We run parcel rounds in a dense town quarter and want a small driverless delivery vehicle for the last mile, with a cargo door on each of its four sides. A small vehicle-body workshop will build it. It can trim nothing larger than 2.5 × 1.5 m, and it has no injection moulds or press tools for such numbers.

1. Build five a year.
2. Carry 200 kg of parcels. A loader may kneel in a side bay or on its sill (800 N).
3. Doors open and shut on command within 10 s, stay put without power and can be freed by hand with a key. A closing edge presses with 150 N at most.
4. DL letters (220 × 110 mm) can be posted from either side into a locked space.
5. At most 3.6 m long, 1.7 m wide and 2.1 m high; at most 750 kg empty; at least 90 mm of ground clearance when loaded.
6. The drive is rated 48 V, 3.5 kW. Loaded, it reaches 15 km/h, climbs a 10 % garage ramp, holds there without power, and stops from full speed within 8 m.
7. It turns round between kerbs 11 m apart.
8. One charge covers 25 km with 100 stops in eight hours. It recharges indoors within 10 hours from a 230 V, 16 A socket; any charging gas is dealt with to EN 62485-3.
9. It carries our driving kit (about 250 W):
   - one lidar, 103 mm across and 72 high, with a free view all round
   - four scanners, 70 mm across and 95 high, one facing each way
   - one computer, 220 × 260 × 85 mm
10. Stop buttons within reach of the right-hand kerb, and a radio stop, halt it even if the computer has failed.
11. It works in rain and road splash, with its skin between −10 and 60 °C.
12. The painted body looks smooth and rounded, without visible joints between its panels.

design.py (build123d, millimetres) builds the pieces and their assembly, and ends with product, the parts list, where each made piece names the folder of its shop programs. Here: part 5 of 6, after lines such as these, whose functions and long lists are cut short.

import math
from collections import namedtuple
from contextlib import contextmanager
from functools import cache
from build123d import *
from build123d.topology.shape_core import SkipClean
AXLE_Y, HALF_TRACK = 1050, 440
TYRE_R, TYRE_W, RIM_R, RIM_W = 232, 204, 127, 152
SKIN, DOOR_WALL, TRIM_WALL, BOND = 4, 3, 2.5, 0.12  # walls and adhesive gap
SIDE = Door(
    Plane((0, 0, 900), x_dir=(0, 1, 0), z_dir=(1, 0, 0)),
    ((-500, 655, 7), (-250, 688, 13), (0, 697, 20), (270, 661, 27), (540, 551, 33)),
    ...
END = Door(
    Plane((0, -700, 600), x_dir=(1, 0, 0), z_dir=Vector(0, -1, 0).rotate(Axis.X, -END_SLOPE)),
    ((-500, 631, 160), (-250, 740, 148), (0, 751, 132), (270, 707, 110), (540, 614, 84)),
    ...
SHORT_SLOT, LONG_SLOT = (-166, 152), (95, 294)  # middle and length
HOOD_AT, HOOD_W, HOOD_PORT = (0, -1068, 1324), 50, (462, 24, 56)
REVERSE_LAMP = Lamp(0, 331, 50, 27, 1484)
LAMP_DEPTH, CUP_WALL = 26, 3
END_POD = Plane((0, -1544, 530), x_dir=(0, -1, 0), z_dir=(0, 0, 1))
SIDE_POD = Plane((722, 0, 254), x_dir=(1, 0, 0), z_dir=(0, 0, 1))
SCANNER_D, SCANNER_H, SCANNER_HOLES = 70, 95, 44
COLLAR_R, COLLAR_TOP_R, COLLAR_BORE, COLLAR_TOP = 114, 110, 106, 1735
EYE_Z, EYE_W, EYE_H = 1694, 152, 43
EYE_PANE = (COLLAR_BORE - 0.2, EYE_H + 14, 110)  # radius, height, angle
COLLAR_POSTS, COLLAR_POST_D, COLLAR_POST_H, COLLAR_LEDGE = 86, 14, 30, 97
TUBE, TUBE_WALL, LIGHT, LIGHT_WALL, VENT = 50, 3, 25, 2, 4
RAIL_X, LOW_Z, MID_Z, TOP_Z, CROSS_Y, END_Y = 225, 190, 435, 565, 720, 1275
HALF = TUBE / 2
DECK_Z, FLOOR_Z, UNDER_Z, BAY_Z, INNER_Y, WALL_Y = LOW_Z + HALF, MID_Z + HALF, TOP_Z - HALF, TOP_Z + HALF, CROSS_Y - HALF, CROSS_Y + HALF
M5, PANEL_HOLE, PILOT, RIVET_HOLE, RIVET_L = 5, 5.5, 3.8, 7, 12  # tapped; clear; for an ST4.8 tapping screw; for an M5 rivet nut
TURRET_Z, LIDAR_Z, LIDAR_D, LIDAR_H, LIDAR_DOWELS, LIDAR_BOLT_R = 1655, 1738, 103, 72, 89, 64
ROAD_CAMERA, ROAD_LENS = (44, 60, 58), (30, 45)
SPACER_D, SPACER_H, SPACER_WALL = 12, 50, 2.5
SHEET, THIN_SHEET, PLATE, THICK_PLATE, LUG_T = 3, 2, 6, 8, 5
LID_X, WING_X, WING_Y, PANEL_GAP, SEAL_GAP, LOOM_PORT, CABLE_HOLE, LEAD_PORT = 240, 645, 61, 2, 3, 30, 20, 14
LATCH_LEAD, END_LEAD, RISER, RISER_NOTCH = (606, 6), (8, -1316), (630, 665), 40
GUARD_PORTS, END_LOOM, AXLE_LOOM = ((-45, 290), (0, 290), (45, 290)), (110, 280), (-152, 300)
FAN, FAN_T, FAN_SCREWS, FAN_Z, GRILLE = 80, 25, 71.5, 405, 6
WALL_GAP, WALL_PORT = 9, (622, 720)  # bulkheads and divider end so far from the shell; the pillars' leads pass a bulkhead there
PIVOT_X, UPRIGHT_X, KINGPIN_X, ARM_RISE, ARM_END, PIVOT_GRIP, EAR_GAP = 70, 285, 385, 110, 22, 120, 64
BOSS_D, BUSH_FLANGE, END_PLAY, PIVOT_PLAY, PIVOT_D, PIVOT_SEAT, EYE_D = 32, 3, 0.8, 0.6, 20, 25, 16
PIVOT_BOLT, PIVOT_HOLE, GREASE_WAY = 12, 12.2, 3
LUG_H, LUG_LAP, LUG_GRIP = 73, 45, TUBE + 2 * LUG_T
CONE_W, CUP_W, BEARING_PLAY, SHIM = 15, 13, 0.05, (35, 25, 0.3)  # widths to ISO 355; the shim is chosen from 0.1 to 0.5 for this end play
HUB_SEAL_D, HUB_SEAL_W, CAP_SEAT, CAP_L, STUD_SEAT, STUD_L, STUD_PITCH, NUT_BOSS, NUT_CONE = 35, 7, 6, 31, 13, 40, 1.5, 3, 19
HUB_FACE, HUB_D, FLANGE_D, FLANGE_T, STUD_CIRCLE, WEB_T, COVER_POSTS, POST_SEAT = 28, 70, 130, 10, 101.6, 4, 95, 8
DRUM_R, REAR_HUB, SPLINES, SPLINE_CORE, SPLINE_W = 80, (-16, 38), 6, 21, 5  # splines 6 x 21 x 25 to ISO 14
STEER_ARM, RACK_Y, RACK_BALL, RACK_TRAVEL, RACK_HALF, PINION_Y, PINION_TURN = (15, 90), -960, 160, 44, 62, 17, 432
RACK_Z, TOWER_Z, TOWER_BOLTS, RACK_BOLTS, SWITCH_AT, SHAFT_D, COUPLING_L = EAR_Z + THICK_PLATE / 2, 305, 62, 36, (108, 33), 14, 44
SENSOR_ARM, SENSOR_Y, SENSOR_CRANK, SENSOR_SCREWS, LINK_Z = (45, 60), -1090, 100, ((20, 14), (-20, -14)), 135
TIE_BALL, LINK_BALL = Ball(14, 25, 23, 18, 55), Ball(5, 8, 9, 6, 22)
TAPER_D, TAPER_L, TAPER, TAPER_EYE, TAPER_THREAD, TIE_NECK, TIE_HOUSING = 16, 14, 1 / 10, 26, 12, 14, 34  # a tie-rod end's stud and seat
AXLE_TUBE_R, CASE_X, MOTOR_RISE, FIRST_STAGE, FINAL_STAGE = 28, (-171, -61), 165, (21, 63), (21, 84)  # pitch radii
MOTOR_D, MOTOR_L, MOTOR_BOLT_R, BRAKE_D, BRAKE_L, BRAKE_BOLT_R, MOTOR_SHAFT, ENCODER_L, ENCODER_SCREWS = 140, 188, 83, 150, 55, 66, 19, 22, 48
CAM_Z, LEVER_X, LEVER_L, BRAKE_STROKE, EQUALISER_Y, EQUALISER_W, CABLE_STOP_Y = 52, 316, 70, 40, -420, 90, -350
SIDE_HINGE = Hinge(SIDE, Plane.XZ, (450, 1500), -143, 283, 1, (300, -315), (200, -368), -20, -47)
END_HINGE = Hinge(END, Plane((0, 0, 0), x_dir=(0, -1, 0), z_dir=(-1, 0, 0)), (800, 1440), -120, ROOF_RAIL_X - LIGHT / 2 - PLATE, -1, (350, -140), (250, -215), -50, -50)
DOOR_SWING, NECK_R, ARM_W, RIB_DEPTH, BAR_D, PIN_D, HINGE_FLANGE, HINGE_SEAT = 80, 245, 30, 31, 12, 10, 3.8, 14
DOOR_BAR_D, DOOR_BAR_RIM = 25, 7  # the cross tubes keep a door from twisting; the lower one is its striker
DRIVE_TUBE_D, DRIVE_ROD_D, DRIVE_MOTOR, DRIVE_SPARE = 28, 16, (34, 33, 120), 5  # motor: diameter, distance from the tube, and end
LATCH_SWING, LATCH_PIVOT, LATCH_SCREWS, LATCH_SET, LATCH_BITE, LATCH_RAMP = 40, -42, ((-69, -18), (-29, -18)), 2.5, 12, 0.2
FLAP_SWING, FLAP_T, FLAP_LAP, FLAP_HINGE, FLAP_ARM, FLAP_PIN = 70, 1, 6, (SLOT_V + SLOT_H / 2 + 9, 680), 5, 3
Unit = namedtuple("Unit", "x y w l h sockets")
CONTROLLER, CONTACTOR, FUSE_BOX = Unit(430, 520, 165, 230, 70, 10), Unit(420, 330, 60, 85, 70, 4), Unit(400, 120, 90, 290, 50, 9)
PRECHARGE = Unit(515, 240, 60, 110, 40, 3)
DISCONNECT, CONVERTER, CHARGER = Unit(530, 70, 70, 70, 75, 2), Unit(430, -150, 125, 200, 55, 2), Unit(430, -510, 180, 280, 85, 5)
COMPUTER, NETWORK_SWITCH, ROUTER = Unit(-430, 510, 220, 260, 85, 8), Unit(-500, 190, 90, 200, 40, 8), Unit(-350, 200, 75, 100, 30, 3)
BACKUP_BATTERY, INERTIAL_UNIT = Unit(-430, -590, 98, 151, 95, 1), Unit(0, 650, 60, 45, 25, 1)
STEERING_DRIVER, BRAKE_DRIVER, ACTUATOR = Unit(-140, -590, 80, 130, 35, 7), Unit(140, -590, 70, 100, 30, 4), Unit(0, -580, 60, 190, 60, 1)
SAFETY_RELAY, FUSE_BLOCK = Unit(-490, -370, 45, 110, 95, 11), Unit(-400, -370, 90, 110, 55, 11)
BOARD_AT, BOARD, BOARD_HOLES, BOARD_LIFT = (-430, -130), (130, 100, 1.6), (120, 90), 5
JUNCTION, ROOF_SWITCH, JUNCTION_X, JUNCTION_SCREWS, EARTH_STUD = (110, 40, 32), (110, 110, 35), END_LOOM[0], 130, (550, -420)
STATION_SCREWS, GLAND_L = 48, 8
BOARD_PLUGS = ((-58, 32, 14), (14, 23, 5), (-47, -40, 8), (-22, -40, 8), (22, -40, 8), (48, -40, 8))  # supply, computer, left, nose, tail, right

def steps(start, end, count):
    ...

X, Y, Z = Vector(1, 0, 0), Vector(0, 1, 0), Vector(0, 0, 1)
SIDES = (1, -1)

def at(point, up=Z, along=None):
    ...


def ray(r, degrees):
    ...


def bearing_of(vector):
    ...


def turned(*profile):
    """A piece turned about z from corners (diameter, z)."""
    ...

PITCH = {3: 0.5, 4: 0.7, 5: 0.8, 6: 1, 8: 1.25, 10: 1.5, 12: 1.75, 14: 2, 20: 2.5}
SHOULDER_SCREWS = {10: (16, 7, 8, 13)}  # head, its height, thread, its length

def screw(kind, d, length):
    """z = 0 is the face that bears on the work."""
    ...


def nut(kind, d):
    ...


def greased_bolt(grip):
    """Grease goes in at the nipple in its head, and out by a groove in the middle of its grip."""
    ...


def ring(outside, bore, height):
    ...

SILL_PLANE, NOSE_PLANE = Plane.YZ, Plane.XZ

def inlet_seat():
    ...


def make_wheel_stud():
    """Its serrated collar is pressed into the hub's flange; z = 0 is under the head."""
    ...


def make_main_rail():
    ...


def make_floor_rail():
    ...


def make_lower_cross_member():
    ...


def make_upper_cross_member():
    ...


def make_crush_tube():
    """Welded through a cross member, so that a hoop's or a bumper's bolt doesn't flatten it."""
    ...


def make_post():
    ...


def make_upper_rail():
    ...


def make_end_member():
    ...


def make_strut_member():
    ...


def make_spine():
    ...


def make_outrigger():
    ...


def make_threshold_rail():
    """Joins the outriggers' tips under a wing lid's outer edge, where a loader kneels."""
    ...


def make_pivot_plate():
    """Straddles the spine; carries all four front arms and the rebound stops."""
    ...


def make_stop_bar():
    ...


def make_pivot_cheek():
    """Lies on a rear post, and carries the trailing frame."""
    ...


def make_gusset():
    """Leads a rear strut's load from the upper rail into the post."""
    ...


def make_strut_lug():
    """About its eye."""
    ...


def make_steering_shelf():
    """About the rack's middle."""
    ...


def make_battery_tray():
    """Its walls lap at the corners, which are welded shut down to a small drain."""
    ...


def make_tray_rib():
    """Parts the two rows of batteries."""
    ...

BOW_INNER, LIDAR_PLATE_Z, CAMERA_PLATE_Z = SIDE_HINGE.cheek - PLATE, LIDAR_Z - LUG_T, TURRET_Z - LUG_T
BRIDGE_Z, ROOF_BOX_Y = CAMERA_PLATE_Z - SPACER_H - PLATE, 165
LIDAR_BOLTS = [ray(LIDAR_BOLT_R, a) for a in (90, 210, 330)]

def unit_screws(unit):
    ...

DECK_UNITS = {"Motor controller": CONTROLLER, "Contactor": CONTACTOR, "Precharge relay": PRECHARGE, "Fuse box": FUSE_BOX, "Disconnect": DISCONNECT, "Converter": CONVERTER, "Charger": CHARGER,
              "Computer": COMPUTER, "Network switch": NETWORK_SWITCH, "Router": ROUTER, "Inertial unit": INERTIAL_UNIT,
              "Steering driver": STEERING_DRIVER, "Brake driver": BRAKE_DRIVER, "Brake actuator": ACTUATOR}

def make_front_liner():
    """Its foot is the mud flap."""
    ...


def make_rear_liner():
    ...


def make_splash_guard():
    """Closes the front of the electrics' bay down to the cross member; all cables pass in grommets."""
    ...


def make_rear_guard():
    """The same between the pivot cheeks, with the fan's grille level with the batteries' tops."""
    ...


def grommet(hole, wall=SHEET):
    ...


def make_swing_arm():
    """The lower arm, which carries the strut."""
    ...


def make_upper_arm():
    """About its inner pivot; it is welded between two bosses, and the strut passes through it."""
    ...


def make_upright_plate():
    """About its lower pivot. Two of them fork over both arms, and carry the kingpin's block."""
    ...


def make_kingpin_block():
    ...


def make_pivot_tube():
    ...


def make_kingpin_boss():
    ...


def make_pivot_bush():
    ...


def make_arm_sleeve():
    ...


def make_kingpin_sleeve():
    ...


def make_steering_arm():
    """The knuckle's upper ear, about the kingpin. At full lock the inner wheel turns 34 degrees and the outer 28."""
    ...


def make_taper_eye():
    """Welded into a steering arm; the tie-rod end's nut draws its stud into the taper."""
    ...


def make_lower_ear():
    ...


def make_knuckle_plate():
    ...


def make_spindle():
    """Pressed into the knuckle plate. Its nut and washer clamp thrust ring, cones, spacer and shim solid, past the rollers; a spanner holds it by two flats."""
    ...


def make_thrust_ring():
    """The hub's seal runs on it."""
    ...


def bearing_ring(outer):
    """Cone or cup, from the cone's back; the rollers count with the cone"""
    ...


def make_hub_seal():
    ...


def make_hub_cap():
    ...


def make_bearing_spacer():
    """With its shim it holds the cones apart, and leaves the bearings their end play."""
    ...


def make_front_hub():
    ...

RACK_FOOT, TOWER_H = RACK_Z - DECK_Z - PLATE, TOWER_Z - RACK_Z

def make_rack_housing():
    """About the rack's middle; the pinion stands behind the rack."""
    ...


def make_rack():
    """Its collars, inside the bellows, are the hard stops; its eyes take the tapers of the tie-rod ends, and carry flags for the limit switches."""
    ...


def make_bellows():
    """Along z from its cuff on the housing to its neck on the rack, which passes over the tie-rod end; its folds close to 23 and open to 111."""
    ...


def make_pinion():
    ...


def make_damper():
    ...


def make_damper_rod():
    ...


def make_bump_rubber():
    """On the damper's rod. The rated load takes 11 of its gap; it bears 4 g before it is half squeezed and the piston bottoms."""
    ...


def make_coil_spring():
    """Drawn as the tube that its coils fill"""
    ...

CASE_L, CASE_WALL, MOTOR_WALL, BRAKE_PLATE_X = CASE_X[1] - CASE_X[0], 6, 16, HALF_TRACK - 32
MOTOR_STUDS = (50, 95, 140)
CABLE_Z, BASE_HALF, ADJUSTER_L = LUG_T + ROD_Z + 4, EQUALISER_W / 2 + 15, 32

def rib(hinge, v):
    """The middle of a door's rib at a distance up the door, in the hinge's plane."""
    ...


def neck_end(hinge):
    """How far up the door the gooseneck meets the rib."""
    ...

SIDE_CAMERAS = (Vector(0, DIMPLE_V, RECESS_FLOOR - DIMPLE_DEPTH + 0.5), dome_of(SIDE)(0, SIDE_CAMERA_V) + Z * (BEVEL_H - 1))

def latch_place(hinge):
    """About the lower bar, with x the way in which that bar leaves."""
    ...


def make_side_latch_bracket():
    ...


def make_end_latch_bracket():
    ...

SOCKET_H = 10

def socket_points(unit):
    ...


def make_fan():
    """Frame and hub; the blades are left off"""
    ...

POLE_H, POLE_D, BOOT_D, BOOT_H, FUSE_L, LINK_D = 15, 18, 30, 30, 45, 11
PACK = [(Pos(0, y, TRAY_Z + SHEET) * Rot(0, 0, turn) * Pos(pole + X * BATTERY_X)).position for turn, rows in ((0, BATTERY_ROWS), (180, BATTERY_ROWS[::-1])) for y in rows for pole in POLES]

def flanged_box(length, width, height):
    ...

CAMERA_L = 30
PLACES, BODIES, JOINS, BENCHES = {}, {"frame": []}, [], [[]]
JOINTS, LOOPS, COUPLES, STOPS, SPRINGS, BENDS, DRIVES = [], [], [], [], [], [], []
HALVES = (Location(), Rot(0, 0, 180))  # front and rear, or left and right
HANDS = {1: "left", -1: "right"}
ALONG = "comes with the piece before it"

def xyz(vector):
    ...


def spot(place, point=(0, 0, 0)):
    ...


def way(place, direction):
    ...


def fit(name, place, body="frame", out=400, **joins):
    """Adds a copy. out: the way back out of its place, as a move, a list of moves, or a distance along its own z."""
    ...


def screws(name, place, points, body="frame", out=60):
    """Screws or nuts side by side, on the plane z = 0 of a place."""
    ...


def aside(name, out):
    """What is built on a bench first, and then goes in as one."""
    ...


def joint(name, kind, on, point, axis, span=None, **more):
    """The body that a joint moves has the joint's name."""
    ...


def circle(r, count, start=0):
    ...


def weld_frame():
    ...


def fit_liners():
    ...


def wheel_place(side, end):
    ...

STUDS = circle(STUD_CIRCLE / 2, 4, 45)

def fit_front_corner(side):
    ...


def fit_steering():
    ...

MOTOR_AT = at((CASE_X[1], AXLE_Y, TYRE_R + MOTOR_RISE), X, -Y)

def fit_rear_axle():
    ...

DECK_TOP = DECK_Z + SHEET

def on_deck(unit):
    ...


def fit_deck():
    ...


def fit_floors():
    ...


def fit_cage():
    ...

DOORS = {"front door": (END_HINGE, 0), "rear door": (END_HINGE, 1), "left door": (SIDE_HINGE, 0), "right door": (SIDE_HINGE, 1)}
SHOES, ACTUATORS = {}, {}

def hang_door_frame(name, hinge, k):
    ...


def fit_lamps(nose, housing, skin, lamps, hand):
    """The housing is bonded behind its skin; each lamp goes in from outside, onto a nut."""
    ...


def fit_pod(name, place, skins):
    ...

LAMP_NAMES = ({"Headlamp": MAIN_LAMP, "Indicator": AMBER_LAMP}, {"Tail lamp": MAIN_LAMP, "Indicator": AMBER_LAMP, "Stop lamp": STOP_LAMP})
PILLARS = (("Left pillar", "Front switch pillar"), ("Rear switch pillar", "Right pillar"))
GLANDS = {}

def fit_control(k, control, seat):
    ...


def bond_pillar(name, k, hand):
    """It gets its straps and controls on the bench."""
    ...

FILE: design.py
def bond_shell():
    """Panels, straps, housings and pods are bonded with gap-filling methacrylate adhesive, and the seams filled and painted; the seals are self-adhesive."""
    noses = [half * NOSE_PLANE.location for half in HALVES]
    ends = [[bond_pillar(name, k, hand) for name, hand in zip(pair, SIDES)] for k, pair in enumerate(PILLARS)]
    flanks = [[ends[k][0], ends[1 - k][1]] for k in (0, 1)]

    def those(corners, *parts):
        return [corner[part] for corner in corners for part in parts]

    seats = [[f"Left sill mount-{k + 1}", f"Right sill mount-{2 - k}", *those(flanks[k], "pillar", "sill")] for k in (0, 1)]
    sills, right = [fit("Sill", SILL_PLANE.location, glue=seats[0])], HALVES[1] * SILL_PLANE.location
    with aside("inlet sill", -X * 400):
        sills.append(fit("Inlet sill", right, glue=seats[1]))
        fit("Inlet housing", right, out=-150, glue=[sills[1]])
        fit_control(0, "Charge inlet", right * Pos(inlet_seat()))
    seats = [[f"Left bumper bracket-{k + 1}", f"Right bumper bracket-{k + 1}", *those(ends[k], "pillar", "bumper")] for k in (0, 1)]
    bumpers = [fit("Front bumper", noses[0], glue=seats[0])]
    with aside("rear bumper", Y * 500):
        bumpers.append(fit("Rear bumper", noses[1], glue=seats[1]))
        fit_lamps(noses[1], "Reversing lamp housing", bumpers[1], {"Reversing lamp": REVERSE_LAMP}, 1)
    roof = fit("Roof", Location(), glue=["Roof saddle-1", "Roof saddle-2", *those(ends[0] + ends[1], "pillar", "end", "side")])
    for k, half in enumerate(HALVES):
        face = half * END.plane.location
        cowls = [fit(f"{part} cowl", half, out=way(face, Z * 300)) for part in ("Middle", "Left", "Right")]
        side = fit("Side surround", half * SIDE.plane.location, glue=[roof, sills[k], *those(flanks[k], "pillar")])
        end = fit("End surround", face, glue=[roof, bumpers[k], *those(ends[k], "pillar")])
        fit("Side seal", half * SIDE.plane.location, glue=[side])
        fit_pod("Side pod", half * SIDE_POD.location, [sills[k], side])
        with aside(("front fascia", "rear fascia")[k], way(noses[k], Z * 400)):
            fascia = fit(("Front fascia", "Rear fascia")[k], noses[k], glue=[end, *cowls])
            for hand, word in HANDS.items():
                fit_lamps(noses[k], f"{word.title()} {('headlamp', 'tail lamp')[k]} housing", fascia, LAMP_NAMES[k], hand * SIDES[k])
        fit("End seal", face, glue=[end])
        fit("Brow seal", face, glue=cowls)
        fit_pod("End pod", half * END_POD.location, [fascia])


def fit_turret():
    """The collar's foot is sealed to the roof with a bead of silicone."""
    screws("Spacer", Pos(0, 0, BRIDGE_Z + PLATE), LIDAR_BOLTS, out=200)
    with aside("road camera", Z * 200):
        fit("Camera plate", Pos(0, 0, CAMERA_PLATE_Z))
        fit("Road camera", Pos(0, 0, TURRET_Z), out=100)
        fit("Lidar screw", at(Z * CAMERA_PLATE_Z, -Z), out=40)
    screws("Lidar spacer", Pos(0, 0, TURRET_Z), LIDAR_BOLTS, out=200)
    with aside("lidar", Z * 200):
        disc = fit("Lidar plate", Pos(0, 0, LIDAR_PLATE_Z))
        for point in circle(LIDAR_DOWELS / 2, 2):
            fit("Lidar dowel", Pos(point + Z * LIDAR_PLATE_Z), out=30, press=[disc])
        fit("Lidar", Pos(0, 0, LIDAR_Z), out=100)
        fit("Lidar screw", at(Z * LIDAR_PLATE_Z, -Z), out=40)
    screws("Lidar plate screw", Pos(0, 0, LIDAR_Z), LIDAR_BOLTS, out=200)
    with aside("turret", Z * 200):
        collar = fit("Turret collar", Location())
        fit("Turret window", Pos(0, 0, EYE_Z) * Rot(0, 0, -90 - EYE_PANE[2] / 2), out=-150, glue=[collar])
        fit("Dome", Pos(0, 0, COLLAR_TOP - 3 + BOND), out=100, glue=[collar])  # bedded in silicone that peels off
    for side in SIDES:
        fit("Collar screw", at((side * COLLAR_POSTS, 0, CAMERA_PLATE_Z), -Z, X), out=[-Z * 300, X * side * 1100])


def bond_door(name, hinge, k):
    """The cameras are not glued fast, but bedded in silicone that peels off"""
    plane = HALVES[k] * hinge.door.plane.location
    with aside(name, way(plane, Z * 400)):
        skin = fit("Side door" if hinge is SIDE_HINGE else name.capitalize(), plane, name, glue=SHOES[name])
        if hinge is END_HINGE:
            hood = fit("Camera hood", HALVES[k] * Pos(HOOD_AT), name, way(plane, Z * 100), glue=[skin])
            fit("Camera", HALVES[k] * at(HOOD_AT, -Y), name, 60, glue=[hood])
            if k:
                fit("Door grip", plane, name, 100, glue=[skin])
            return
        for point, seat in zip(SIDE_CAMERAS, (skin, fit("Camera seat", plane, name, -60, glue=[skin]))):
            fit("Camera", plane * Pos(point), name, 60, glue=[seat])
        for size, (middle, length) in (("Short", SHORT_SLOT), ("Long", LONG_SLOT)):
            flap, place = f"{name} {size.lower()} flap", plane * Pos(middle, *FLAP_HINGE)
            with aside(flap, way(plane, -Z * 100)):
                frame = fit(f"{size} slot frame", place, name, glue=[skin])
                leaf = fit(f"{size} flap", place * Pos(0, 0, -FLAP_ARM - FLAP_T), flap, -60)
                for side in SIDES:
                    fit("Flap pin", place * at(X * side * (length / 2 + FLAP_LAP - 9), X * side), name, 30, glue=[frame])
            joint(flap, "hinge", name, place.position, way(place, X), [0, FLAP_SWING], holds_by="hand")
            STOPS.extend({"joint": flap, "at": angle, "between": [leaf, frame]} for angle in (0, FLAP_SWING))


WHEELS = {f"{hand} {word} wheel": wheel_place(side, end) for end, word in ((-1, "front"), (1, "rear")) for side, hand in HANDS.items()}


def fit_wheel(wheel, hub):
    fit("Rim", hub, wheel)
    fit("Tyre", hub, wheel, ALONG)
    screws("Wheel nut", hub * Pos(0, 0, HUB_FACE + WEB_T + NUT_BOSS), STUDS, wheel, 120)
    cover = fit("Cover ring", hub, wheel, 150)
    screws("Cover screw", hub * Pos(0, 0, HUB_FACE + WEB_T + POST_SEAT), circle(COVER_POSTS, 3), wheel, 100)
    fit("Cover disc", hub, wheel, 60, snap=[cover])

def build():
    weld_frame()
    fit_liners()
    for side in SIDES:
        fit_front_corner(side)
    fit_steering()
    fit_rear_axle()
    fit_deck()
    fit_floors()
    fit_cage()
    for name, (hinge, k) in DOORS.items():
        hang_door_frame(name, hinge, k)
    bond_shell()
    fit_turret()
    for name, (hinge, k) in DOORS.items():
        bond_door(name, hinge, k)
    for wheel, hub in WHEELS.items():
        fit_wheel(wheel, hub)


def copies(name, piece):
    return [place * piece for place in PLACES[name]]


# ================================================================ cables
CABLES, USED = [], {}
END_LATCH, SIDE_LATCH = (spot(hinge.plane.location * latch_place(hinge), point) for hinge, point in ((END_HINGE, (-DOOR_BAR_D / 2 - 70, -10, 0)), (SIDE_HINGE, (-42, -32, 0))))
BRAKE_BEND, RELEASE_BEND = 85, 40  # least radii of the Bowden cables' lined conduits
BRAKE_LANE = (230, -228)  # where a brake cable turns along the batteries
LIVE, PHASE, SIGNAL, DATA, EARTH = "red rubber", "orange rubber", "black rubber", "blue rubber", "green rubber"


def cable(d, finish, *corners, bend=None):
    """Straight runs with bends of four diameters, or of the radius given. A corner is a point on the frame, or (body, point)."""
    bodies, points = zip(*[(c[0], Vector(c[1])) if isinstance(tuple(c)[0], str) else ("frame", Vector(c)) for c in corners])
    runs = [b - a for a, b in zip(points, points[1:])]
    route = [(bodies[0], points[0], runs[0])]
    rooms = [max(0.49 * run.length, run.length - d if k in (0, len(runs) - 1) else 0) for k, run in enumerate(runs)]  # two bends share a run, but for the first and last
    for body, point, before, after, *room in zip(bodies[1:], points[1:], runs, runs[1:], rooms, rooms[1:]):
        cut = min(max((bend or 4 * d) * math.tan(math.radians(before.get_angle(after)) / 2), d), *room)
        route += [(body, point - before.normalized() * cut, before), (body, point + after.normalized() * cut, after)]
    route.append((bodies[-1], points[-1], runs[-1]))
    CABLES.append({"d": d, "finish": finish, "through": [[body, xyz(point), xyz(run.normalized())] for body, point, run in route]})


def socket(unit):
    """The unit's next free socket."""
    USED[unit] = USED.get(unit, -1) + 1
    return spot(on_deck(unit), socket_points(unit)[USED[unit]] + Z * SOCKET_H)


def board_plug(k):
    x, y, height = BOARD_PLUGS[k]
    return Vector(BOARD_AT[0] + x, BOARD_AT[1] + y, DECK_TOP + BOARD_LIFT + BOARD[2] + height)


def lane(start, *turns, z=None):
    """Up from a socket, and on under the floor at a height of its own."""
    start, z = socket(start) if isinstance(start, Unit) else start, z or 352 + len(CABLES) % 7 * 8
    return [start, *[Vector(*tuple(turn)[:2], z) for turn in (start, *turns)]]


def link(d, finish, start, end, *turns, z=None):
    end = socket(end) if isinstance(end, Unit) else end
    cable(d, finish, *lane(start, *turns, end, z=z), end)


def round_batteries(start, end, y):
    """Two turns that lead from one side of the deck to the other, ahead of the batteries or behind them."""
    y += len(CABLES) % 4 * 9
    return (start, y), (end, y)


def lay_power():
    d, poles = LINK_D, [pole + Z * (POLE_H + LINK_D / 2) for pole in PACK]
    for minus, plus in zip(poles[1::2], poles[2::2]):
        cable(d, SIGNAL, minus, plus)
    for pole, finish, unit, turns in ((poles[0] - Y * FUSE_L, LIVE, DISCONNECT, [(poles[0].X, -320), (DISCONNECT.x, -320)]), (poles[-1], SIGNAL, FUSE_BOX, [(poles[-1].X, -345), (280, -345), (280, -60)])):
        end = socket(unit)
        cable(d, finish, pole, pole - Y * 60, *[(x, y, 385) for x, y in (*turns, (end.X, end.Y))], end)
    link(d, SIGNAL, FUSE_BOX, CONTROLLER, (340, 80), (340, 360), z=385)
    link(7, LIVE, FUSE_BOX, CHARGER, (470, 30), z=372)
    link(7, LIVE, FUSE_BOX, CONVERTER, (490, 50), z=362)
    link(7, LIVE, FUSE_BOX, BRAKE_DRIVER, (315, 100), (315, -400), z=360)
    link(7, LIVE, FUSE_BOX, STEERING_DRIVER, (300, 130), (300, -400), z=370)
    link(d, LIVE, DISCONNECT, FUSE_BOX, z=352)
    link(d, LIVE, FUSE_BOX, CONTACTOR, z=345)
    link(4, SIGNAL, CONTACTOR, SAFETY_RELAY, *round_batteries(290, -290, -270))
    link(4, SIGNAL, CONTACTOR, SAFETY_RELAY, *round_batteries(280, -300, -290))  # its mirror contact
    link(d, LIVE, CONTACTOR, CONTROLLER, z=345)
    link(5, LIVE, FUSE_BOX, PRECHARGE, z=330)
    link(5, LIVE, PRECHARGE, CONTROLLER, (PRECHARGE.x, 440), z=335)  # key feed and precharge
    link(4, SIGNAL, PRECHARGE, FUSE_BLOCK, (275, 240), *round_batteries(275, -275, -285))
    link(5, SIGNAL, CONTROLLER, SAFETY_RELAY, (305, 470), *round_batteries(305, -305, -275))  # both enables, and ready
    link(4, SIGNAL, CHARGER, SAFETY_RELAY, (300, -480), (-300, -480))  # the drive interlock
    for k, (z, (x, level)) in enumerate(zip(MOTOR_STUDS, GUARD_PORTS)):
        stud = spot(MOTOR_AT, (MOTOR_D / 2 + 20, 0, z))
        run = lane(CONTROLLER, (330 - 14 * k, 530), (330 - 14 * k, 640 - 14 * k), (x + 90, 640 - 14 * k), z=350)
        cable(d, PHASE, *run, (x, 680, level), (x, 810, level), ("rear axle", stud - Y * 70), ("rear axle", stud))
    brake, encoder = spot(MOTOR_AT, (BRAKE_D / 2, 0, MOTOR_L + BRAKE_L / 2)), spot(MOTOR_AT, (0, -40, MOTOR_L + BRAKE_L + ENCODER_L / 2))
    port, level = -AXLE_LOOM[0], AXLE_LOOM[1]
    for x, tail in ((port + 3, [brake - Y * 80, brake]), (port - 3, [(port, 920, encoder.Z + 50), (port, 1000, encoder.Z + 50), encoder + Z * 50, encoder])):
        cable(5, SIGNAL, *lane(CONTROLLER, (x + 150, 670), (x, 670)), (x, 700, level), (x, 790, level), *[("rear axle", point) for point in tail])
    fan = Vector(FAN / 2, WALL_Y - FAN_T / 2, FAN_Z - 20)
    cable(3, LIVE, *lane(CHARGER, (270, -300), (270, 640), (100, 640), z=fan.Z + 12), (100, fan.Y, fan.Z), fan)
    stud = Vector(*EARTH_STUD, DECK_Z + 16)
    link(3, EARTH, CHARGER, stud, z=335)
    for half in HALVES:  # to both floor rails, which the lids and the cage are screwed to on bare seats
        lug, lead = (spot(half, (RAIL_X + HALF + k, EARTH_STUD[1], MID_Z)) for k in (3, 35))
        cable(3, EARTH, *lane(stud, (560, -330), *([] if half is HALVES[0] else [(lead.X, -330)]), lead, z=392), lead, lug)
    link(11, LIVE, CONVERTER, FUSE_BLOCK, *round_batteries(260, -260, -300), z=392)  # 2 x 6 mm2
    link(9, LIVE, BACKUP_BATTERY, FUSE_BLOCK, z=400)  # 2 x 4 mm2
    link(4, LIVE, FUSE_BLOCK, SAFETY_RELAY)
    for d, unit, x in ((6, COMPUTER, -420), (5, NETWORK_SWITCH, -470), (5, ROUTER, -340)):
        link(d, LIVE, FUSE_BLOCK, unit, (x, 0))
    link(5, LIVE, FUSE_BLOCK, board_plug(0))


def lay_control():
    link(5, DATA, COMPUTER, NETWORK_SWITCH)
    link(5, DATA, ROUTER, NETWORK_SWITCH)
    link(4, SIGNAL, ROUTER, SAFETY_RELAY)
    link(4, SIGNAL, COMPUTER, SAFETY_RELAY)
    link(4, SIGNAL, COMPUTER, board_plug(1))
    link(5, SIGNAL, COMPUTER, STEERING_DRIVER, (-280, 300), (-280, -400))
    link(5, SIGNAL, STEERING_DRIVER, BRAKE_DRIVER)
    link(6, SIGNAL, BRAKE_DRIVER, ACTUATOR)
    link(4, SIGNAL, SAFETY_RELAY, BRAKE_DRIVER, (-280, -440))
    link(5, SIGNAL, COMPUTER, CONTROLLER, *round_batteries(-280, 280, 615))
    link(4, SIGNAL, COMPUTER, INERTIAL_UNIT, (-280, 650))
    ends = [(8, Vector(0, RACK_Y + PINION_Y + 44, TOWER_Z + SPACER_H + 150))] + [(4, Vector(s * SWITCH_AT[0], RACK_Y + SWITCH_AT[1] + 23, RACK_Z)) for s in SIDES]
    port, level = GUARD_PORTS[-1]
    for (d, end), x in zip(ends, (0, port, -port - 3)):
        cable(d, SIGNAL, *lane(STEERING_DRIVER, (x, -640)), (x, -690, level), (x, -790, level), end + Y * 45, end)
    x, sensor = 3 - port, Vector(-17, SENSOR_Y, LOW_Z - HALF - 8)
    cable(4, SIGNAL, *lane(STEERING_DRIVER, (x, -640)), (x, -690, level), (x, -790, level), (x, -820, sensor.Z), (x, SENSOR_Y, sensor.Z), sensor)
    for side, hand in HANDS.items():
        x, z, tip = side * EQUALISER_W / 2, DECK_TOP + CABLE_Z, Vector(side * LEVER_X, AXLE_Y - 9, TYRE_R + CAM_Z + LEVER_L)
        along, ahead = side * BRAKE_LANE[0], BRAKE_LANE[1]
        cable(6, SIGNAL, ("brake actuator", (x, EQUALISER_Y + 16, z)), (x, ahead, z), (along, ahead, z), (along, 420, z), (tip.X * 0.9, 560, tip.Z - 20),
              (tip.X, 690, tip.Z), (tip.X, WALL_Y, tip.Z), ("rear axle", tip - Y * 90), (f"{hand} brake", tip), bend=BRAKE_BEND)  # Bowden cable


def end_loom(half, shift):
    """From the electrics' bay through a splash guard, and past the axle to under an end member."""
    x, z, plane = JUNCTION_X + shift[0], END_LOOM[1] + shift[1], END_LEAD[1]
    along_rail = [(x, -790, z), (x + 70, -860, z + 245), (x + 70, -1180, z + 245), (x, -1260, 490)]  # outside the front strut
    across = [(x, -810, z), (x, -830, TOP_Z), (x, -1190, TOP_Z), (x, -1230, 490)] if half is HALVES[1] else along_rail
    return [spot(half, point) for point in ((x, -700, z), *across, (x, plane, 490))]


def lay_ends():
    plane, under = END_LEAD[1], TOP_Z - JUNCTION[1] / 2
    for k, half in enumerate(HALVES):
        for d, finish, start, shift in ((6, SIGNAL, board_plug(3 + k), -5), (6, DATA, NETWORK_SWITCH, 5)):
            x = JUNCTION_X + shift
            run = lane(start, (-270, 500), (-270, 640), (-x, 640)) if k else lane(start, (-280, -240), (x, -440), (x, -630))
            cable(d, finish, *run, *end_loom(half, (shift, 0)), spot(half, (x, plane, under)))
        studs = [Vector(s * lamp.x, LAMP_DEPTH + 14 - lamp.face, lamp.z) for lamp in LAMP_NAMES[k].values() for s in SIDES]
        for n, end in enumerate([*studs, spot(END_POD.location, (4 - SCANNER_D / 2, 0, 90))]):
            x, y, z, riser = JUNCTION_X + (45 - 4 * n) * (1 if end.X > JUNCTION_X else -1), -1362 - 3 * n, under - 22, max(end.Y + 14, -1430)
            cable(3, SIGNAL, *[spot(half, p) for p in ((x, plane, under), (x, plane, z), (x, y, z), (end.X - math.copysign(20, end.X - x), y, z), (end.X, riser, z), (end.X, riser, end.Z), end)])
        x, start = END_LEAD[0] + 3, JUNCTION_X - 14
        cable(3, SIGNAL, *[spot(half, p) for p in ((start, plane, under), (start, plane, 505), (x, plane, 505), (x, plane, END_LATCH.Z), END_LATCH + X * x)])
    x, end = -JUNCTION_X, Vector(0, REVERSE_LAMP.face - LAMP_DEPTH - 14, REVERSE_LAMP.z)
    cable(3, SIGNAL, (x + 20, -plane, under), (x + 20, -plane, end.Z), (0, -plane, end.Z), end)
    for side, half in zip(SIDES, HALVES):
        cross = round_batteries(-280, 280, -290) if side > 0 else ()
        scanner = spot(half * SIDE_POD.location, (-SCANNER_D / 2, 0, 35))
        cable(5, DATA, *lane(NETWORK_SWITCH, *cross, (side * 585, -20)), (side * 585, 0, scanner.Z), scanner)
        lead = spot(half, Vector(LATCH_LEAD) - Y * 2.5)
        cable(4, SIGNAL, *lane(board_plug(2 if side > 0 else 5), *(round_batteries(-280, 280, -290) if side > 0 else ()), lead), lead + Z * SIDE_LATCH.Z)


def from_pillar(k, control, n, straight=30):
    """From a control's gland, through the bulkhead's grommet and down through a wing lid's notch; n: its place in the loom."""
    gland, end = GLANDS[k, control], SIDES[1 - k]
    riser, behind = Vector(-RISER[0] - 5 + 5 * (n % 3), end * (RISER[1] + 5 * (n // 3))), spot(gland, -Z * straight)
    port = Vector(-WALL_PORT[0] - 5 + 5 * (n % 3), 0, WALL_PORT[1] - 5 + 5 * (n // 3))
    return [gland.position, behind, port + Y * end * (WALL_Y + 35), port + Y * riser.Y, riser + Z * (FLOOR_Z + 50), riser + Z * (FLOOR_Z - 35), riser + (25, 0, FLOOR_Z - 60)]


def lay_pillars():
    leads = ((0, "Stop button", 4, SAFETY_RELAY, [(-510, -670)]), (1, "Stop button", 4, SAFETY_RELAY, [(-570, 300)]), (1, "Key switch", 4, FUSE_BLOCK, [(-560, 300)]))
    for n, (k, control, d, unit, turns) in enumerate(leads):
        run = from_pillar(k, control, n)
        cable(d, SIGNAL, *lane(unit, *turns, run[-1]), *run[::-1])
    inlet, behind = (spot(GLANDS[0, "Charge inlet"], -Z * run) for run in (0, 45))
    cable(7, SIGNAL, *lane(CHARGER, (300, -460), (-280, -460), behind, z=385), behind, inlet)
    for n, half in enumerate(HALVES * 2):  # sheathed release cables
        (*run, foot), z = from_pillar(1, "Release lock", 3 + n, 60), 340 - 5 * n
        if n < 2:
            x, (port, *loom, _) = END_LEAD[0] - 2, end_loom(half, (0, -7))
            turns = [(-260, -200), (port.X, -500)] if half is HALVES[0] else []
            tail = [port + way(half, Y * 30), *loom, *[spot(half, p) for p in ((x, END_LEAD[1], 490), (x, END_LEAD[1], END_LATCH.Z), END_LATCH + X * x)]]
        else:
            lead = spot(half, Vector(LATCH_LEAD) + Y * 2.5)
            turns, tail = [*([(-300, 650), (lead.X - 30, 650)] if half is HALVES[0] else []), (lead.X, lead.Y)], [lead + Z * SIDE_LATCH.Z]
        cable(4, SIGNAL, *run, *[(x, y, z) for x, y in ((foot.X, foot.Y), *turns)], *tail, bend=RELEASE_BEND)


def lay_roof():
    """The looms to the roof switch and the door driver climb the two right-hand hoop legs."""
    under = BRIDGE_Z - ROOF_SWITCH[2]
    looms = ((7, DATA, NETWORK_SWITCH, 1, 0), (5, LIVE, FUSE_BLOCK, 1, 8), (6, LIVE, FUSE_BLOCK, -1, -2), (4, SIGNAL, COMPUTER, -1, 4), (4, SIGNAL, SAFETY_RELAY, -1, 9))
    for d, finish, unit, end, shift in looms:
        riser, x, y, z = Vector(shift - RISER[0] - 4, end * (RISER[1] - 10)), -40 + shift, end * (ROOF_BOX_Y + 40), 1385 - shift
        climb = [riser + Z * 900, (shift - 545, riser.Y, 1200), (-260, riser.Y, z), (-260, end * 390, z), (x, end * 390, z), (x, y, z), (x, y, under)]
        cable(d, finish, *lane(unit, (shift - 590, end * 400), riser), *climb)
    antenna = Vector(45, ROOF_BOX_Y, BRIDGE_Z + PLATE + 5)
    lidar = [(75, 35, under + 12), (75, 35, LIDAR_Z + 10), ray(LIDAR_D / 2, 25) + Z * (LIDAR_Z + 10)]
    camera = [(-75, 35, under + 12), (-75, 35, EYE_Z), (-50, 15, EYE_Z), (-ROAD_CAMERA[0] / 2, 15, EYE_Z)]
    for side, y, tail in ((1, ROOF_BOX_Y - 20, lidar), (-1, ROOF_BOX_Y - 20, camera), (1, ROOF_BOX_Y, [antenna + X * 30, antenna])):
        cable(4, DATA, (side * ROOF_SWITCH[1] / 2, y, under + 12), (side * 75, y, under + 12), *tail)
    for n, (name, place) in enumerate(ACTUATORS.items()):  # motor and encoder of each door
        plug, slack = (spot(place, (DRIVE_MOTOR[1] + DRIVE_MOTOR[0] / 2 + k, 0, 27)) for k in (1, 22))
        x, y = math.copysign(20 + 5 * n, plug.X), -ROOF_BOX_Y + 20 - 15 * n
        turn = plug.Y + math.copysign(45, plug.Y) * (DOORS[name][0] is SIDE_HINGE)
        cable(4, SIGNAL, (x, y, under), (x, y, 1455), (x, turn, 1455), (x, turn, slack.Z), (f"{name} actuator", slack), (f"{name} actuator", plug))
    for n, (name, (hinge, k)) in enumerate(DOORS.items()):
        plane, skin, pivot = HALVES[k] * hinge.plane.location, HALVES[k] * hinge.door.plane.location, Vector(hinge.pivot)
        if hinge is SIDE_HINGE:
            upper, lower = (spot(skin, point - Z * CAMERA_L) for point in SIDE_CAMERAS[::-1])
            inward, beside = way(skin, -Z * 20), way(skin, -X * 30)
            tails = [[upper + inward, upper], [upper + inward + beside, lower + inward + beside, lower + inward, lower]]
        else:
            tails = [[spot(HALVES[k], Vector(HOOD_AT) + Y * (CAMERA_L + run)) for run in (45, 0)]]
        side = way(plane, X if hinge is SIDE_HINGE else Z).X  # of the divider
        for m, tail in enumerate(tails):  # a lead to each camera
            across, start = Z * (hinge.cheek - (14 if hinge is SIDE_HINGE else 35) - 4 * m), Vector(math.copysign(14 + 30 * m, side), ROOF_BOX_Y - 40 + 15 * n, under)
            end = bearing_of(rib(hinge, neck_end(hinge)) - pivot)
            neck = [spot(plane, pivot + across + ray(NECK_R, a)) for a in steps(hinge.leg - 12, end, 5)]
            level = Vector(0, pivot.Y - 10)
            turns = [level + X * 120 + across] if hinge is SIDE_HINGE else [level + X * 320 + Z * 14, level + X * 420 + across]
            lead = [start, Vector(start.X, start.Y, level.Y), *[spot(plane, point) for point in (*turns, pivot + across + (-25, -5))]]
            cable(3, DATA, *lead, *[(name, point) for point in (spot(plane, pivot + across + ray(45, hinge.leg)), *neck, *tail)])


def lay_cables():
    lay_power()
    lay_control()
    lay_ends()
    lay_pillars()
    lay_roof()


# ================================================================ parts list
def made(material, finish, *names, **more):
    return {name: {"folder": name.lower().replace(" ", "_"), "material": material, "finish": finish, **more} for name in names}


def bought(name, finish, material, parts):
    """parts: each piece's grams, or its grams and its threads."""
    listed = {piece: value if isinstance(value, tuple) else (value, None) for piece, value in parts.items()}
    return {piece: {"bought": name, "finish": finish, "material": material, "grams": grams, **({"threads": threads} if threads else {})} for piece, (grams, threads) in listed.items()}


def thread(d, points, run, male=False, pitch=None):
    return [{"male": male, "d": d, "pitch": pitch or PITCH[d], "from": xyz(point), "to": xyz(Vector(point) + run)} for point in points]


def shoulder_thread(d, length):
    return thread(SHOULDER_SCREWS[d][2], [-Z * length], -Z * SHOULDER_SCREWS[d][3], True)


def deck_unit(piece, name, finish, grams):
    return bought(name, finish, "aluminium", {piece: (grams, thread(5, unit_screws(DECK_UNITS[piece]), Z * 10))})


def socket_thread(ball):
    return thread(ball.thread, [X * ball.shank], -X * 1.8 * ball.thread)


def left_hand(threads):
    return [{**entry, "left": True} for entry in threads]


def lamp(piece, name, finish, grams):
    return bought(name, finish, "PC", {piece: (grams, thread(8, [(0, 0, 0)], -Z * 14, True))})


RED, DARK, WHITE, BLACK, ZINC = "#b80f24 paint", "#2e2e30 paint", "#f1f1ef paint", "black paint", "zinc steel"
SHAFT_END, STATION_THREADS = thread(20, [Z * (REAR_HUB[1] + 2)], Z * 26, True), thread(5, circle(STATION_SCREWS / 2, 2), Z * 10)
# Machine screws that have no lock nut are set with medium thread lock, which no join names
STANDARD = {
    "Panel screw": "ISO7380 M5x10", "Sheet screw": "TAPPING 4.8x13", "Shoe screw": "TAPPING 4.8x25", "Bracket screw": "ISO7380 M5x14", "Board screw": "ISO4762 M3x6",
    "Scanner screw": "ISO4762 M4x12", "Encoder screw": "ISO4762 M4x30", "Cover screw": "ISO4762 M5x16", "Long screw": "ISO4762 M6x65", "Lidar plate screw": "ISO4762 M6x150",
    "Steering motor screw": "ISO4762 M6x70", "Flange screw": "ISO4762 M8x20", "Saddle bolt": "ISO4017 M8x45", "Stop screw": "ISO4762 M8x12",
    "Body bolt": "ISO4017 M10x70", "Strut pin": "ISO4017 M12x80", "Set screw": "ISO4026 M6x8", "Link lock nut": "ISO4035 M5", "Lamp nut": "ISO4035 M8", "Tie lock nut": "ISO4035 M14",
    "Frame screw": "ISO7380 M5x16", "Collar screw": "TAPPING 4.8x25", "Jam nut": "ISO4035 M8", "Adjuster nut": "ISO4035 M10", "Earth nut": "ISO7040 M5", "Panel nut": "ISO7040 M5",
    "Small lock nut": "ISO7040 M8", "Lock nut": "ISO7040 M10", "Pivot nut": "ISO7040 M12", "Axle nut": "ISO7040 M20", "Bumper bolt": "ISO4017 M10x130",
    "Axle washer": "ISO7089 M20", "Flap pin": "ISO2338 3x12", "Lidar dowel": "ISO2338 4x10", "Standoff": "STANDOFF M3x8",
}
SHOULDERS = {"Hinge pin": (10, 10), "Floating pin": (10, 16), "Rod pin": (10, 20), "Anchor pin": (10, 30)}
GREASED = {"Arm pivot": PIVOT_GRIP, "Kingpin": EAR_GAP + 2 * THICK_PLATE, "Trailing pivot": LUG_GRIP}
TIE_END = "sealed, greased tie-rod end M14 {}-hand, ball 25, 41Cr4 stud with taper 1:10"
STUD_THREAD = thread(TAPER_THREAD, [Z * (TIE_BALL.neck + TAPER_L - 2)], Z * (TIE_BALL.stud + 2), True)
RACK_SET = "steering rack and pinion set with bellows, stroke 88"
DOOR_DRIVE = "self-locking linear actuator 12 V 50 W 1000 N, 20 mm/s, stroke 140, with Hall encoder and slip clutch"
MOUNT = "rubber bush 24 x 43 on a steel core 16 x 10.5 x 43.8"
TRIPOD_THREAD = thread(6.35, [(0, 0, 0)], Z * 11, pitch=1.27)
COIL_OVER = "coil-over damper with bump rubber and PTFE-lined eyes, 263 between eyes, stroke 50, spring 80 N/mm preloaded 25 at ride height"
PIECES = {
    **made("ABS", RED, "Roof", "Left pillar", "Right pillar", "Front switch pillar", "Rear switch pillar", "Sill", "Inlet sill", "Front bumper", "Rear bumper"),
    **made("ABS", DARK, "Side surround", "End surround", "Front fascia", "Rear fascia"),
    **made("ABS", WHITE, "Side door", "Front door", "Rear door"),
    **made("ABS", "black plastic", "Front liner", "Rear liner", "Splash guard", "Rear guard"),
    **made("PA12", RED, "Turret collar", "Cover ring", "Reversing lamp housing", "Side pod"),
    **made("PA12", WHITE, "Cover disc", "Camera hood", "Door grip"),
    **made("PA12", DARK, "End pod", "Front switch housing", "Rear switch housing", "Inlet housing", "Short slot frame", "Long slot frame", *[f"{hand} {end} housing" for hand in ("Left", "Right") for end in ("headlamp", "tail lamp")]),
    **made("PA12", "grey plastic", "Roof saddle", "Camera seat", "Middle cowl", "Board hood", "Backup cradle",
           *[f"{hand} {part}" for hand in ("Left", "Right") for part in ("sill mount", "pillar mount", "cowl")],
           *[f"{kind} {level} {hand} shoe" for kind in ("Side", "End") for level in ("upper", "lower") for hand in HANDS.values()]),
    **made("PA12", "black plastic", *[f"{hand} {part}" for hand in ("Left", "Right") for part in ("bumper bracket", "sill strap", "bumper strap", "end strap", "side strap")]),
    **made("acrylic", "#e9e9ee plastic", "Dome"),  # the lidar's window: a polished grade with a pale tint, which passes infrared
    **made("acrylic", "#0c0c10 plastic", "Scanner window", "Turret window"),  # smoked; passes infrared
    **made("structural steel S355", BLACK, "Main rail", "Floor rail", "Lower cross member", "Upper cross member", "Post", "Upper rail", "End member", "Strut member", "Spine", "Outrigger",
           "Pivot plate", "Stop bar", "Pivot cheek", "Gusset", "Taper eye", "Strut lug", "Steering shelf", "Side latch bracket", "End latch bracket", "Swing arm", "Pivot tube", "Kingpin boss", "Steering arm", "Lower ear",
           "Upper arm", "Upright plate", "Kingpin block", "Threshold rail", "Side door bar", "End door bar", "Knuckle plate", "Trailing arm", "Trailing brace", "Trailing boss", "Axle seat"),
    **made("mild steel S235", BLACK, "Battery tray", "Tray rib", "Crush tube", "Hold down", "Hoop", "Hoop foot", "Roof rail", "Roof bow", "Hinge cheek", "Strut spacer", "Sensor bridge", "Side door arm", "End door arm"),
    **made("mild steel S235", ZINC, "Thrust ring", "Bearing spacer", "Link post", "Equaliser", "Brake base"),
    **made("steel C45", ZINC, "Front hub", "Rear hub", "Steering coupling", "Tie rod", "Bumper sleeve"),
    **made("structural steel S355", ZINC, "U bolt"),
    **made("alloy steel 42CrMo4", "steel", "Spindle"),
    **made("stainless steel 304", "stainless steel", "Short flap", "Long flap", "Link rod"),
    **made("phosphor bronze", "bronze", "Pivot bush"),
    **made("alloy steel 42CrMo4", "steel", "Arm sleeve", "Kingpin sleeve", "Trailing sleeve"),
    **made("acetal (POM)", "white plastic", "Hinge bush"),
    **made("aluminium 5052-H32", "aluminium", "Equipment deck", "Service lid", "Floor wing", "Wing lid", "Bay floor", "Bulkhead", "Divider", "Mail bin", "Lidar plate", "Camera plate"),
    **made("aluminium 6061-T6", "aluminium", "Spacer", "Lidar spacer"),
    **made("aluminium 6063-T6", "aluminium", "Divider rib"),
    **made("FR4", "green plastic", "Lamp board"),
    **{name: {"bought": code} for name, code in STANDARD.items()},
    **{name: bought(f"shoulder screw ISO 7379 {d} x {length}", "blackened steel", "steel", {name: (round(d * d * (length + 2.3 * d) / 160), shoulder_thread(d, length))})[name] for name, (d, length) in SHOULDERS.items()},
    **bought("wheel 10 x 6 with tubeless tyre 205/50-10", "black rubber", "rubber", {"Tyre": 5200}),
    **bought("wheel 10 x 6 with tubeless tyre 205/50-10", BLACK, "steel", {"Rim": (3400, thread(5, [p + Z * (HUB_FACE + WEB_T) for p in circle(COVER_POSTS, 3)], -Z * 2 * WEB_T))}),
    **bought("self-adhesive hollow EPDM sponge bulb seal 8 x 9, closing force 30 N/m", "black rubber", "foam", {"Side seal": 60, "End seal": 40, "Brow seal": 15}),
    **bought("self-adhesive EPDM sponge edge seal for 3 sheet, lip 8, cut to length", "black rubber", "foam", {"Deck seal": 40, "Liner seal": 12, "Bay seal": 20}),
    **bought("self-adhesive EPDM sponge strip 10 x 10, cut to length", "black rubber", "foam", {"Middle strip": 8, "Outer strip": 6}),
    **bought("push-on edge trim for 3 sheet, cut to length", "black rubber", "rubber EPDM", {"Edge trim": 3}),
    **bought(MOUNT, "black rubber", "rubber EPDM", {"Mount bush": 13}),
    **bought(MOUNT, ZINC, "steel", {"Mount core": 39}),
    **bought("rubber bush 24 x 16 x 43", "black rubber", "rubber EPDM", {"Bumper bush": 13}),
    **bought("large washer ISO 7093 M10", ZINC, "steel", {"Bumper washer": 12}),
    **bought("lockable inspection hatch for a 330 x 170 opening", "grey plastic", "ASA", {"Bin hatch": 480}),
    **bought(COIL_OVER, BLACK, "steel", {"Damper": 900, "Damper rod": 450, "Coil spring": 950, "Eye sleeve": 33}),
    **bought(COIL_OVER, "black rubber", "rubber NR", {"Bump rubber": 42}),
    **{name: bought(f"pivot bolt M12 x {grip + 20}, class 10.9, with grease nipple", ZINC, "steel", {name: (grip + 25, thread(PIVOT_BOLT, [Z * (10 - grip)], -Z * 30, True))})[name] for name, grip in GREASED.items()},
    **bought("tapered roller bearing 30205", "steel", "steel", {"Bearing inner ring": 100, "Bearing outer ring": 50}),
    **bought("shim ring DIN 988 25 x 35 x 0.3", "steel", "steel", {"Bearing shim": 1}),
    **bought("radial shaft seal 35 x 52 x 7", "black rubber", "rubber NBR", {"Hub seal": 14}),
    **bought("grease cap 52", ZINC, "steel", {"Hub cap": 50}),
    **bought("serrated wheel stud M12 x 1.5 x 40, class 10.9", ZINC, "steel", {"Wheel stud": (42, thread(12, [Z * (1 - FLANGE_T)], Z * (FLANGE_T - 1 - STUD_L), True, STUD_PITCH))}),
    **bought("wheel nut M12 x 1.5 with 60 degree cone", ZINC, "steel", {"Wheel nut": (28, thread(12, [-Z * 4], Z * 16, pitch=STUD_PITCH))}),
    **bought("thin-head rivet nut M5 for a 7 hole", ZINC, "steel", {"Rivet nut": (2, thread(5, [(0, 0, 0)], Z * RIVET_L))}),  # head and upset collar left off
    **bought("Bowden cable adjuster M10", ZINC, "steel", {"Cable adjuster": (20, thread(10, [(0, 0, 0)], -Z * ADJUSTER_L, True))}),
    **{name: bought(f"grommet for a {d} hole in a 3 wall", "black rubber", "rubber EPDM", {name: round(d / 6)})[name] for name, d in (("Loom grommet", LOOM_PORT), ("Cable grommet", CABLE_HOLE), ("Lead grommet", LEAD_PORT))},
    **bought("grommet for a 30 hole in a 2 wall", "black rubber", "rubber EPDM", {"Wall grommet": 5}),
    **bought(DOOR_DRIVE, BLACK, "aluminium", {"Door actuator": 720}),
    **bought(DOOR_DRIVE, "chrome", "stainless steel", {"Door ram": 180}),
    # A strut lifts a little less than its door weighs, all through the swing: no door rises by itself.
    **bought("damped gas strut 350 N, 8/18, stroke 140", BLACK, "steel", {"Side gas cylinder": 130, "Side gas rod": 100}),
    **bought("damped gas strut 250 N, 8/18, stroke 140", BLACK, "steel", {"End gas cylinder": 130, "End gas rod": 100}),
    **bought(RACK_SET, "aluminium", "steel", {
        "Rack housing": (900, thread(8, [(s * RACK_BOLTS, 0, -RACK_FOOT) for s in SIDES], Z * 20) + thread(6, [p + (0, PINION_Y, TOWER_H) for p in circle(TOWER_BOLTS / 2**0.5, 4, 45)], -Z * 14)),
        "Rack": 800, "Pinion": 110, "Large clip": 3, "Small clip": 2}),
    **bought(RACK_SET, "black rubber", "rubber CR", {"Bellows": 22}),
    **bought("planetary gear motor 48 V 250 W 50:1 with absolute multi-turn encoder", BLACK, "steel", {"Steering motor": 3100, "Steering shaft": 75}),
    **bought("inductive limit switch 12 V", "yellow plastic", "PA6", {"Limit switch": (45, thread(5, [(0, 0), (0, 14)], Z * 10))}),
    **bought("absolute angle sensor 12 V with lever", BLACK, "aluminium", {"Angle sensor": 50, "Sensor crank": (30, thread(5, [(SENSOR_CRANK, 0, LOW_Z - HALF - LINK_Z - LINK_BALL.neck)], -Z * 6.9))}),
    **bought(TIE_END.format("right"), ZINC, "steel", {"Tie stud": (110, STUD_THREAD), "Tie socket": (160, socket_thread(TIE_BALL))}),
    **bought(TIE_END.format("right"), "black rubber", "rubber CR", {"Tie boot": 3}),
    **bought(TIE_END.format("left"), ZINC, "steel", {"Left-hand tie stud": (110, STUD_THREAD), "Left-hand tie socket": (160, left_hand(socket_thread(TIE_BALL)))}),
    **bought(TIE_END.format("left"), "black rubber", "rubber CR", {"Left-hand tie boot": 3}),
    **bought("thin nut M14, left-hand", ZINC, "steel", {"Left-hand tie lock nut": (13, left_hand(thread(TIE_BALL.thread, [(0, 0, 0)], Z * TIE_BALL.thread / 2)))}),
    **bought("angle ball joint DIN 71802 M5", ZINC, "steel", {"Link stud": (5, thread(5, [Z * LINK_BALL.neck], Z * LINK_BALL.stud, True)), "Link socket": (10, socket_thread(LINK_BALL))}),
    **bought("transaxle gearbox 12:1 with open differential and 160 mm cable drum brakes", "#4a4c50 paint", "steel", {
        "Axle case": (12500, thread(8, [(CASE_X[1], p.X, MOTOR_RISE + p.Y) for p in circle(MOTOR_BOLT_R, 4, 45)], -X * (MOTOR_WALL - 2))),
        "Differential": 5200, "Countershaft": 2300, "Input pinion": 800, "Left half shaft": (3200, SHAFT_END), "Right half shaft": (2000, SHAFT_END),
        "Left brake plate": 1700, "Right brake plate": 1700, "Brake lever": 200}),
    **bought("brake drum 160, 4 x 101.6", BLACK, "cast iron", {"Brake drum": 1550}),
    **bought("traction motor 48 V 3.5 kW 2640 rpm", BLACK, "steel", {"Traction motor": (14000, thread(6, [p + Z * MOTOR_L for p in circle(BRAKE_BOLT_R, 3, 60)], -Z * 14)), "Motor rotor": 6500}),
    **bought("spring-applied brake 48 V 40 W 32 N m with hand release", ZINC, "steel", {"Parking brake": (4100, thread(4, [p + Z * BRAKE_L for p in circle(ENCODER_SCREWS / 2, 2)], -Z * 10)), "Brake disc": 300}),
    **bought("hollow-shaft encoder 5 V", "black plastic", "aluminium", {"Motor encoder": 120}),
    **deck_unit("Brake actuator", "linear actuator 48 V 200 W 1.2 kN, stroke 40", "aluminium", 1900),
    **bought("linear actuator 48 V 200 W 1.2 kN, stroke 40", "chrome", "steel", {"Actuator rod": (300, thread(8, [(0, 0, 0)], -Z * 14))}),
    **bought("sealed gel lead-acid traction battery GC8 8 V 150 Ah", "black plastic", "PP", {"Battery": 28000}),
    **bought("insulating terminal boot", "black rubber", "rubber EPDM", {"Pole boot": 9}),
    **bought("self-adhesive EPDM sponge strip 40 x 5 x 360", "black rubber", "foam", {"Tray pad": 12}),
    **bought("covered terminal fuse 58 V 250 A with pole clamp", "red plastic", "PA6", {"Terminal fuse": 90}),
    **bought("sealed fan 80 x 80 x 25, 12 V 2 W", "black plastic", "PBT", {"Fan": 90}),
    **bought("battery hold-down bolt M8 x 300", ZINC, "steel", {"Battery bolt": (120, thread(8, [-Z * 250], -Z * 50, True))}),
    **deck_unit("Motor controller", "traction controller 48 V 250 A with brake output, key input, two enable inputs and a ready contact", "aluminium", 2800),
    **deck_unit("Contactor", "main contactor 48 V 250 A with mirror contact, coil 12 V", "black plastic", 600),
    **deck_unit("Precharge relay", "key relay 48 V 10 A with precharge resistor 47 ohm 50 W, coil 12 V", "aluminium", 220),
    **deck_unit("Fuse box", "48 V fuse box with negative bus and covered M8 studs 32 apart: slow main fuse 175 A, four branch fuses 25 A and one of 10 A", "black plastic", 1100),
    **deck_unit("Disconnect", "service disconnect switch 48 V 250 A", "red plastic", 350),
    **deck_unit("Converter", "fused DC-DC converter 48 V to 12 V 50 A", "aluminium", 1600),
    **deck_unit("Charger", "sealed, isolated charger 48 V 15 A with mains fuse, drive interlock and 12 V fan output", "aluminium", 4500),
    **deck_unit("Computer", "fanless driving computer with graphics processor 12 V 150 W", BLACK, 5000),
    **deck_unit("Network switch", "Ethernet switch with power outputs 12 V 8 W", "grey paint", 650),
    **deck_unit("Router", "mobile router with radio stop 12 V 5 W", "grey paint", 250),
    **bought("sealed lead-acid battery 12 V 12 Ah with terminal fuse 30 A", "black plastic", "ABS", {"Backup battery": 3700}),
    **deck_unit("Inertial unit", "inertial unit 5 V 1 W", "orange paint", 90),
    **deck_unit("Steering driver", "CAN servo driver 48 V 20 A", "blue paint", 400),
    **deck_unit("Brake driver", "CAN servo driver 48 V 10 A with fail-safe input", "blue paint", 250),
    **bought("DIN rail 35 x 7.5 x 220", ZINC, "steel", {"DIN rail": 80}),
    **bought("two-channel safety relay with watchdog and delayed contact 12 V, DIN clip", "yellow plastic", "PA6", {"Safety relay": 350}),
    **bought("fuse block with master relay, two fuses 20 A, two 10 A and four 5 A, DIN clip", "grey plastic", "PA6", {"Fuse block": 300}),
    **bought("sealed junction box with plugs", "black plastic", "PA6", {"Junction box": 180}),
    **bought("sealed Ethernet switch 12 V 5 W with uplink and eight powered ports", "grey paint", "aluminium", {"Roof switch": 450}),
    **bought("sealed CAN driver for four actuators 12 V 4 x 5 A, with pinch detection and enable input", "blue paint", "aluminium", {"Door driver": 380}),

    **bought("emergency stop button, two channels, in its IP66 box", "yellow plastic", "PC", {"Stop button": (160, STATION_THREADS)}),
    **bought("key switch in its IP66 box", "grey plastic", "PC", {"Key switch": (170, STATION_THREADS)}),
    **bought("earthed mains inlet 16 A with lid, in its IP66 box", "blue plastic", "PC", {"Charge inlet": (190, STATION_THREADS)}),
    **bought("key-locked pull knob for four release cables, in its box", "black plastic", "PC", {"Release lock": (260, STATION_THREADS)}),
    **bought("motor rotary latch 12 V 10 W with door switch, inside lever and release cable", ZINC, "steel", {"Latch": (260, thread(5, [(x, y, LIGHT / 2) for x, y in LATCH_SCREWS], -Z * 10)), "Latch claw": 45}),
    **bought("laser scanner 12 V 8 W", "black plastic", "PC", {"Scanner": (370, thread(4, circle(SCANNER_HOLES / 2, 2, 90), Z * 8))}),
    **bought("16-beam lidar 12 V 8 W", "#30343c paint", "aluminium", {"Lidar": (830, TRIPOD_THREAD)}),
    **bought("wide-angle road camera 12 V 3 W", "black plastic", "aluminium", {"Road camera": (210, TRIPOD_THREAD)}),
    **bought("socket screw 1/4-20 x 1/2", "blackened steel", "steel", {"Lidar screw": (6, [{"male": True, "d": 6.35, "pitch": 1.27, "from": [0, 0, 0], "to": [0, 0, -12.7]}])}),
    **bought("satellite antenna with receiver 12 V 1 W", "white plastic", "ASA", {"Antenna": 180}),
    **bought("pencil camera 12 V 1 W", "black plastic", "aluminium", {"Camera": 15}),
    **lamp("Headlamp", "LED headlamp 12 V 9 W", "#cfeaf5 plastic", 220),
    **lamp("Tail lamp", "LED tail lamp 12 V 3 W", "#e0101c plastic", 160),
    **lamp("Indicator", "LED amber lamp 12 V 2 W", "#7a3d1e plastic", 60),
    **lamp("Stop lamp", "LED stop lamp 12 V 2 W", "#a01018 plastic", 60),
    **lamp("Reversing lamp", "LED reversing lamp 12 V 3 W", "#f4ecec plastic", 60),
}


def standard(name):
    kind, size = STANDARD[name].split()
    d, *length = (float(number) for number in size.lstrip("M").split("x"))
    if kind in ("ISO4035", "ISO7040"):
        return nut(kind, d)
    if kind in ("ISO2338", "ISO4026"):
        return turned((0, 0), (d, 0), *[(k, length[0] * (1 if kind == "ISO2338" else -1)) for k in (d, 0)])
    return screw(kind, d, *length)


if __name__ == "__main__":
    build()
    lay_cables()
    assembly = Compound(children=[
        *copies("Lower cross member", make_lower_cross_member()),  # Lower cross member
        *copies("Main rail", make_main_rail()),  # Main rail
        *copies("Battery tray", make_battery_tray()),  # Battery tray
        *copies("Tray rib", make_tray_rib()),  # Tray rib
        *copies("Outrigger", make_outrigger()),  # Outrigger
        *copies("Threshold rail", make_threshold_rail()),  # Threshold rail
        *copies("Post", make_post()),  # Post
        *copies("Pivot cheek", make_pivot_cheek()),  # Pivot cheek
        *copies("Gusset", make_gusset()),  # Gusset
        *copies("Spine", make_spine()),  # Spine
        *copies("Steering shelf", make_steering_shelf()),  # Steering shelf
        *copies("Pivot plate", make_pivot_plate()),  # Pivot plate
        *copies("Stop bar", make_stop_bar()),  # Stop bar
        *copies("Floor rail", make_floor_rail()),  # Floor rail
        *copies("Side latch bracket", make_side_latch_bracket()),  # Side latch bracket
        *copies("Upper cross member", make_upper_cross_member()),  # Upper cross member
        *copies("Crush tube", make_crush_tube()),  # Crush tube
        *copies("Upper rail", make_upper_rail()),  # Upper rail
        *copies("End member", make_end_member()),  # End member
        *copies("End latch bracket", make_end_latch_bracket()),  # End latch bracket
        *copies("Strut member", make_strut_member()),  # Strut member
        *copies("Strut lug", make_strut_lug()),  # Strut lug
        *copies("Rivet nut", ring(RIVET_HOLE, M5, RIVET_L)),  # Rivet nut
        *copies("Splash guard", make_splash_guard()),  # Splash guard
        *copies("Rear guard", make_rear_guard()),  # Rear guard
        *copies("Fan", make_fan()),  # Fan
        *copies("Frame screw", standard("Frame screw")),  # Frame screw
        *copies("Cable grommet", grommet(CABLE_HOLE)),  # Cable grommet
        *copies("Front liner", make_front_liner()),  # Front liner
        *copies("Junction box", flanged_box(*JUNCTION)),  # Junction box
        *copies("Rear liner", make_rear_liner()),  # Rear liner
        *copies("Swing arm", make_swing_arm()),  # Swing arm
        *copies("Upper arm", make_upper_arm()),  # Upper arm
        *copies("Upright plate", make_upright_plate()),  # Upright plate
        *copies("Kingpin block", make_kingpin_block()),  # Kingpin block
        *copies("Pivot tube", make_pivot_tube()),  # Pivot tube
        *copies("Kingpin boss", make_kingpin_boss()),  # Kingpin boss
        *copies("Pivot bush", make_pivot_bush()),  # Pivot bush
        *copies("Arm sleeve", make_arm_sleeve()),  # Arm sleeve
        *copies("Kingpin sleeve", make_kingpin_sleeve()),  # Kingpin sleeve
        *copies("Bump rubber", make_bump_rubber()),  # Bump rubber
        *copies("Arm pivot", greased_bolt(GREASED["Arm pivot"])),  # Arm pivot
        *copies("Pivot nut", standard("Pivot nut")),  # Pivot nut
        *copies("Damper", make_damper()),  # Damper
        *copies("Damper rod", make_damper_rod()),  # Damper rod
        *copies("Coil spring", make_coil_spring()),  # Coil spring
        *copies("Eye sleeve", ring(EYE_D, PIVOT_HOLE, TUBE)),  # Eye sleeve
        *copies("Strut pin", standard("Strut pin")),  # Strut pin
        *copies("Knuckle plate", make_knuckle_plate()),  # Knuckle plate
        *copies("Steering arm", make_steering_arm()),  # Steering arm
        *copies("Taper eye", make_taper_eye()),  # Taper eye
        *copies("Lower ear", make_lower_ear()),  # Lower ear
        *copies("Spindle", make_spindle()),  # Spindle
        *copies("Kingpin", greased_bolt(GREASED["Kingpin"])),  # Kingpin
        *copies("Thrust ring", make_thrust_ring()),  # Thrust ring
        *copies("Front hub", make_front_hub()),  # Front hub
        *copies("Bearing outer ring", bearing_ring(outer=True)),  # Bearing outer ring
        *copies("Bearing inner ring", bearing_ring(outer=False)),  # Bearing inner ring
        *copies("Hub seal", make_hub_seal()),  # Hub seal
        *copies("Hub cap", make_hub_cap()),  # Hub cap
        *copies("Bearing spacer", make_bearing_spacer()),  # Bearing spacer
        *copies("Bearing shim", ring(*SHIM)),  # Bearing shim
        *copies("Wheel stud", make_wheel_stud()),  # Wheel stud
        *copies("Axle nut", standard("Axle nut")),  # Axle nut
        *copies("Rack housing", make_rack_housing()),  # Rack housing
        *copies("Rack", make_rack()),  # Rack
        *copies("Pinion", make_pinion()),  # Pinion
        *copies("Bellows", make_bellows()),  # Bellows
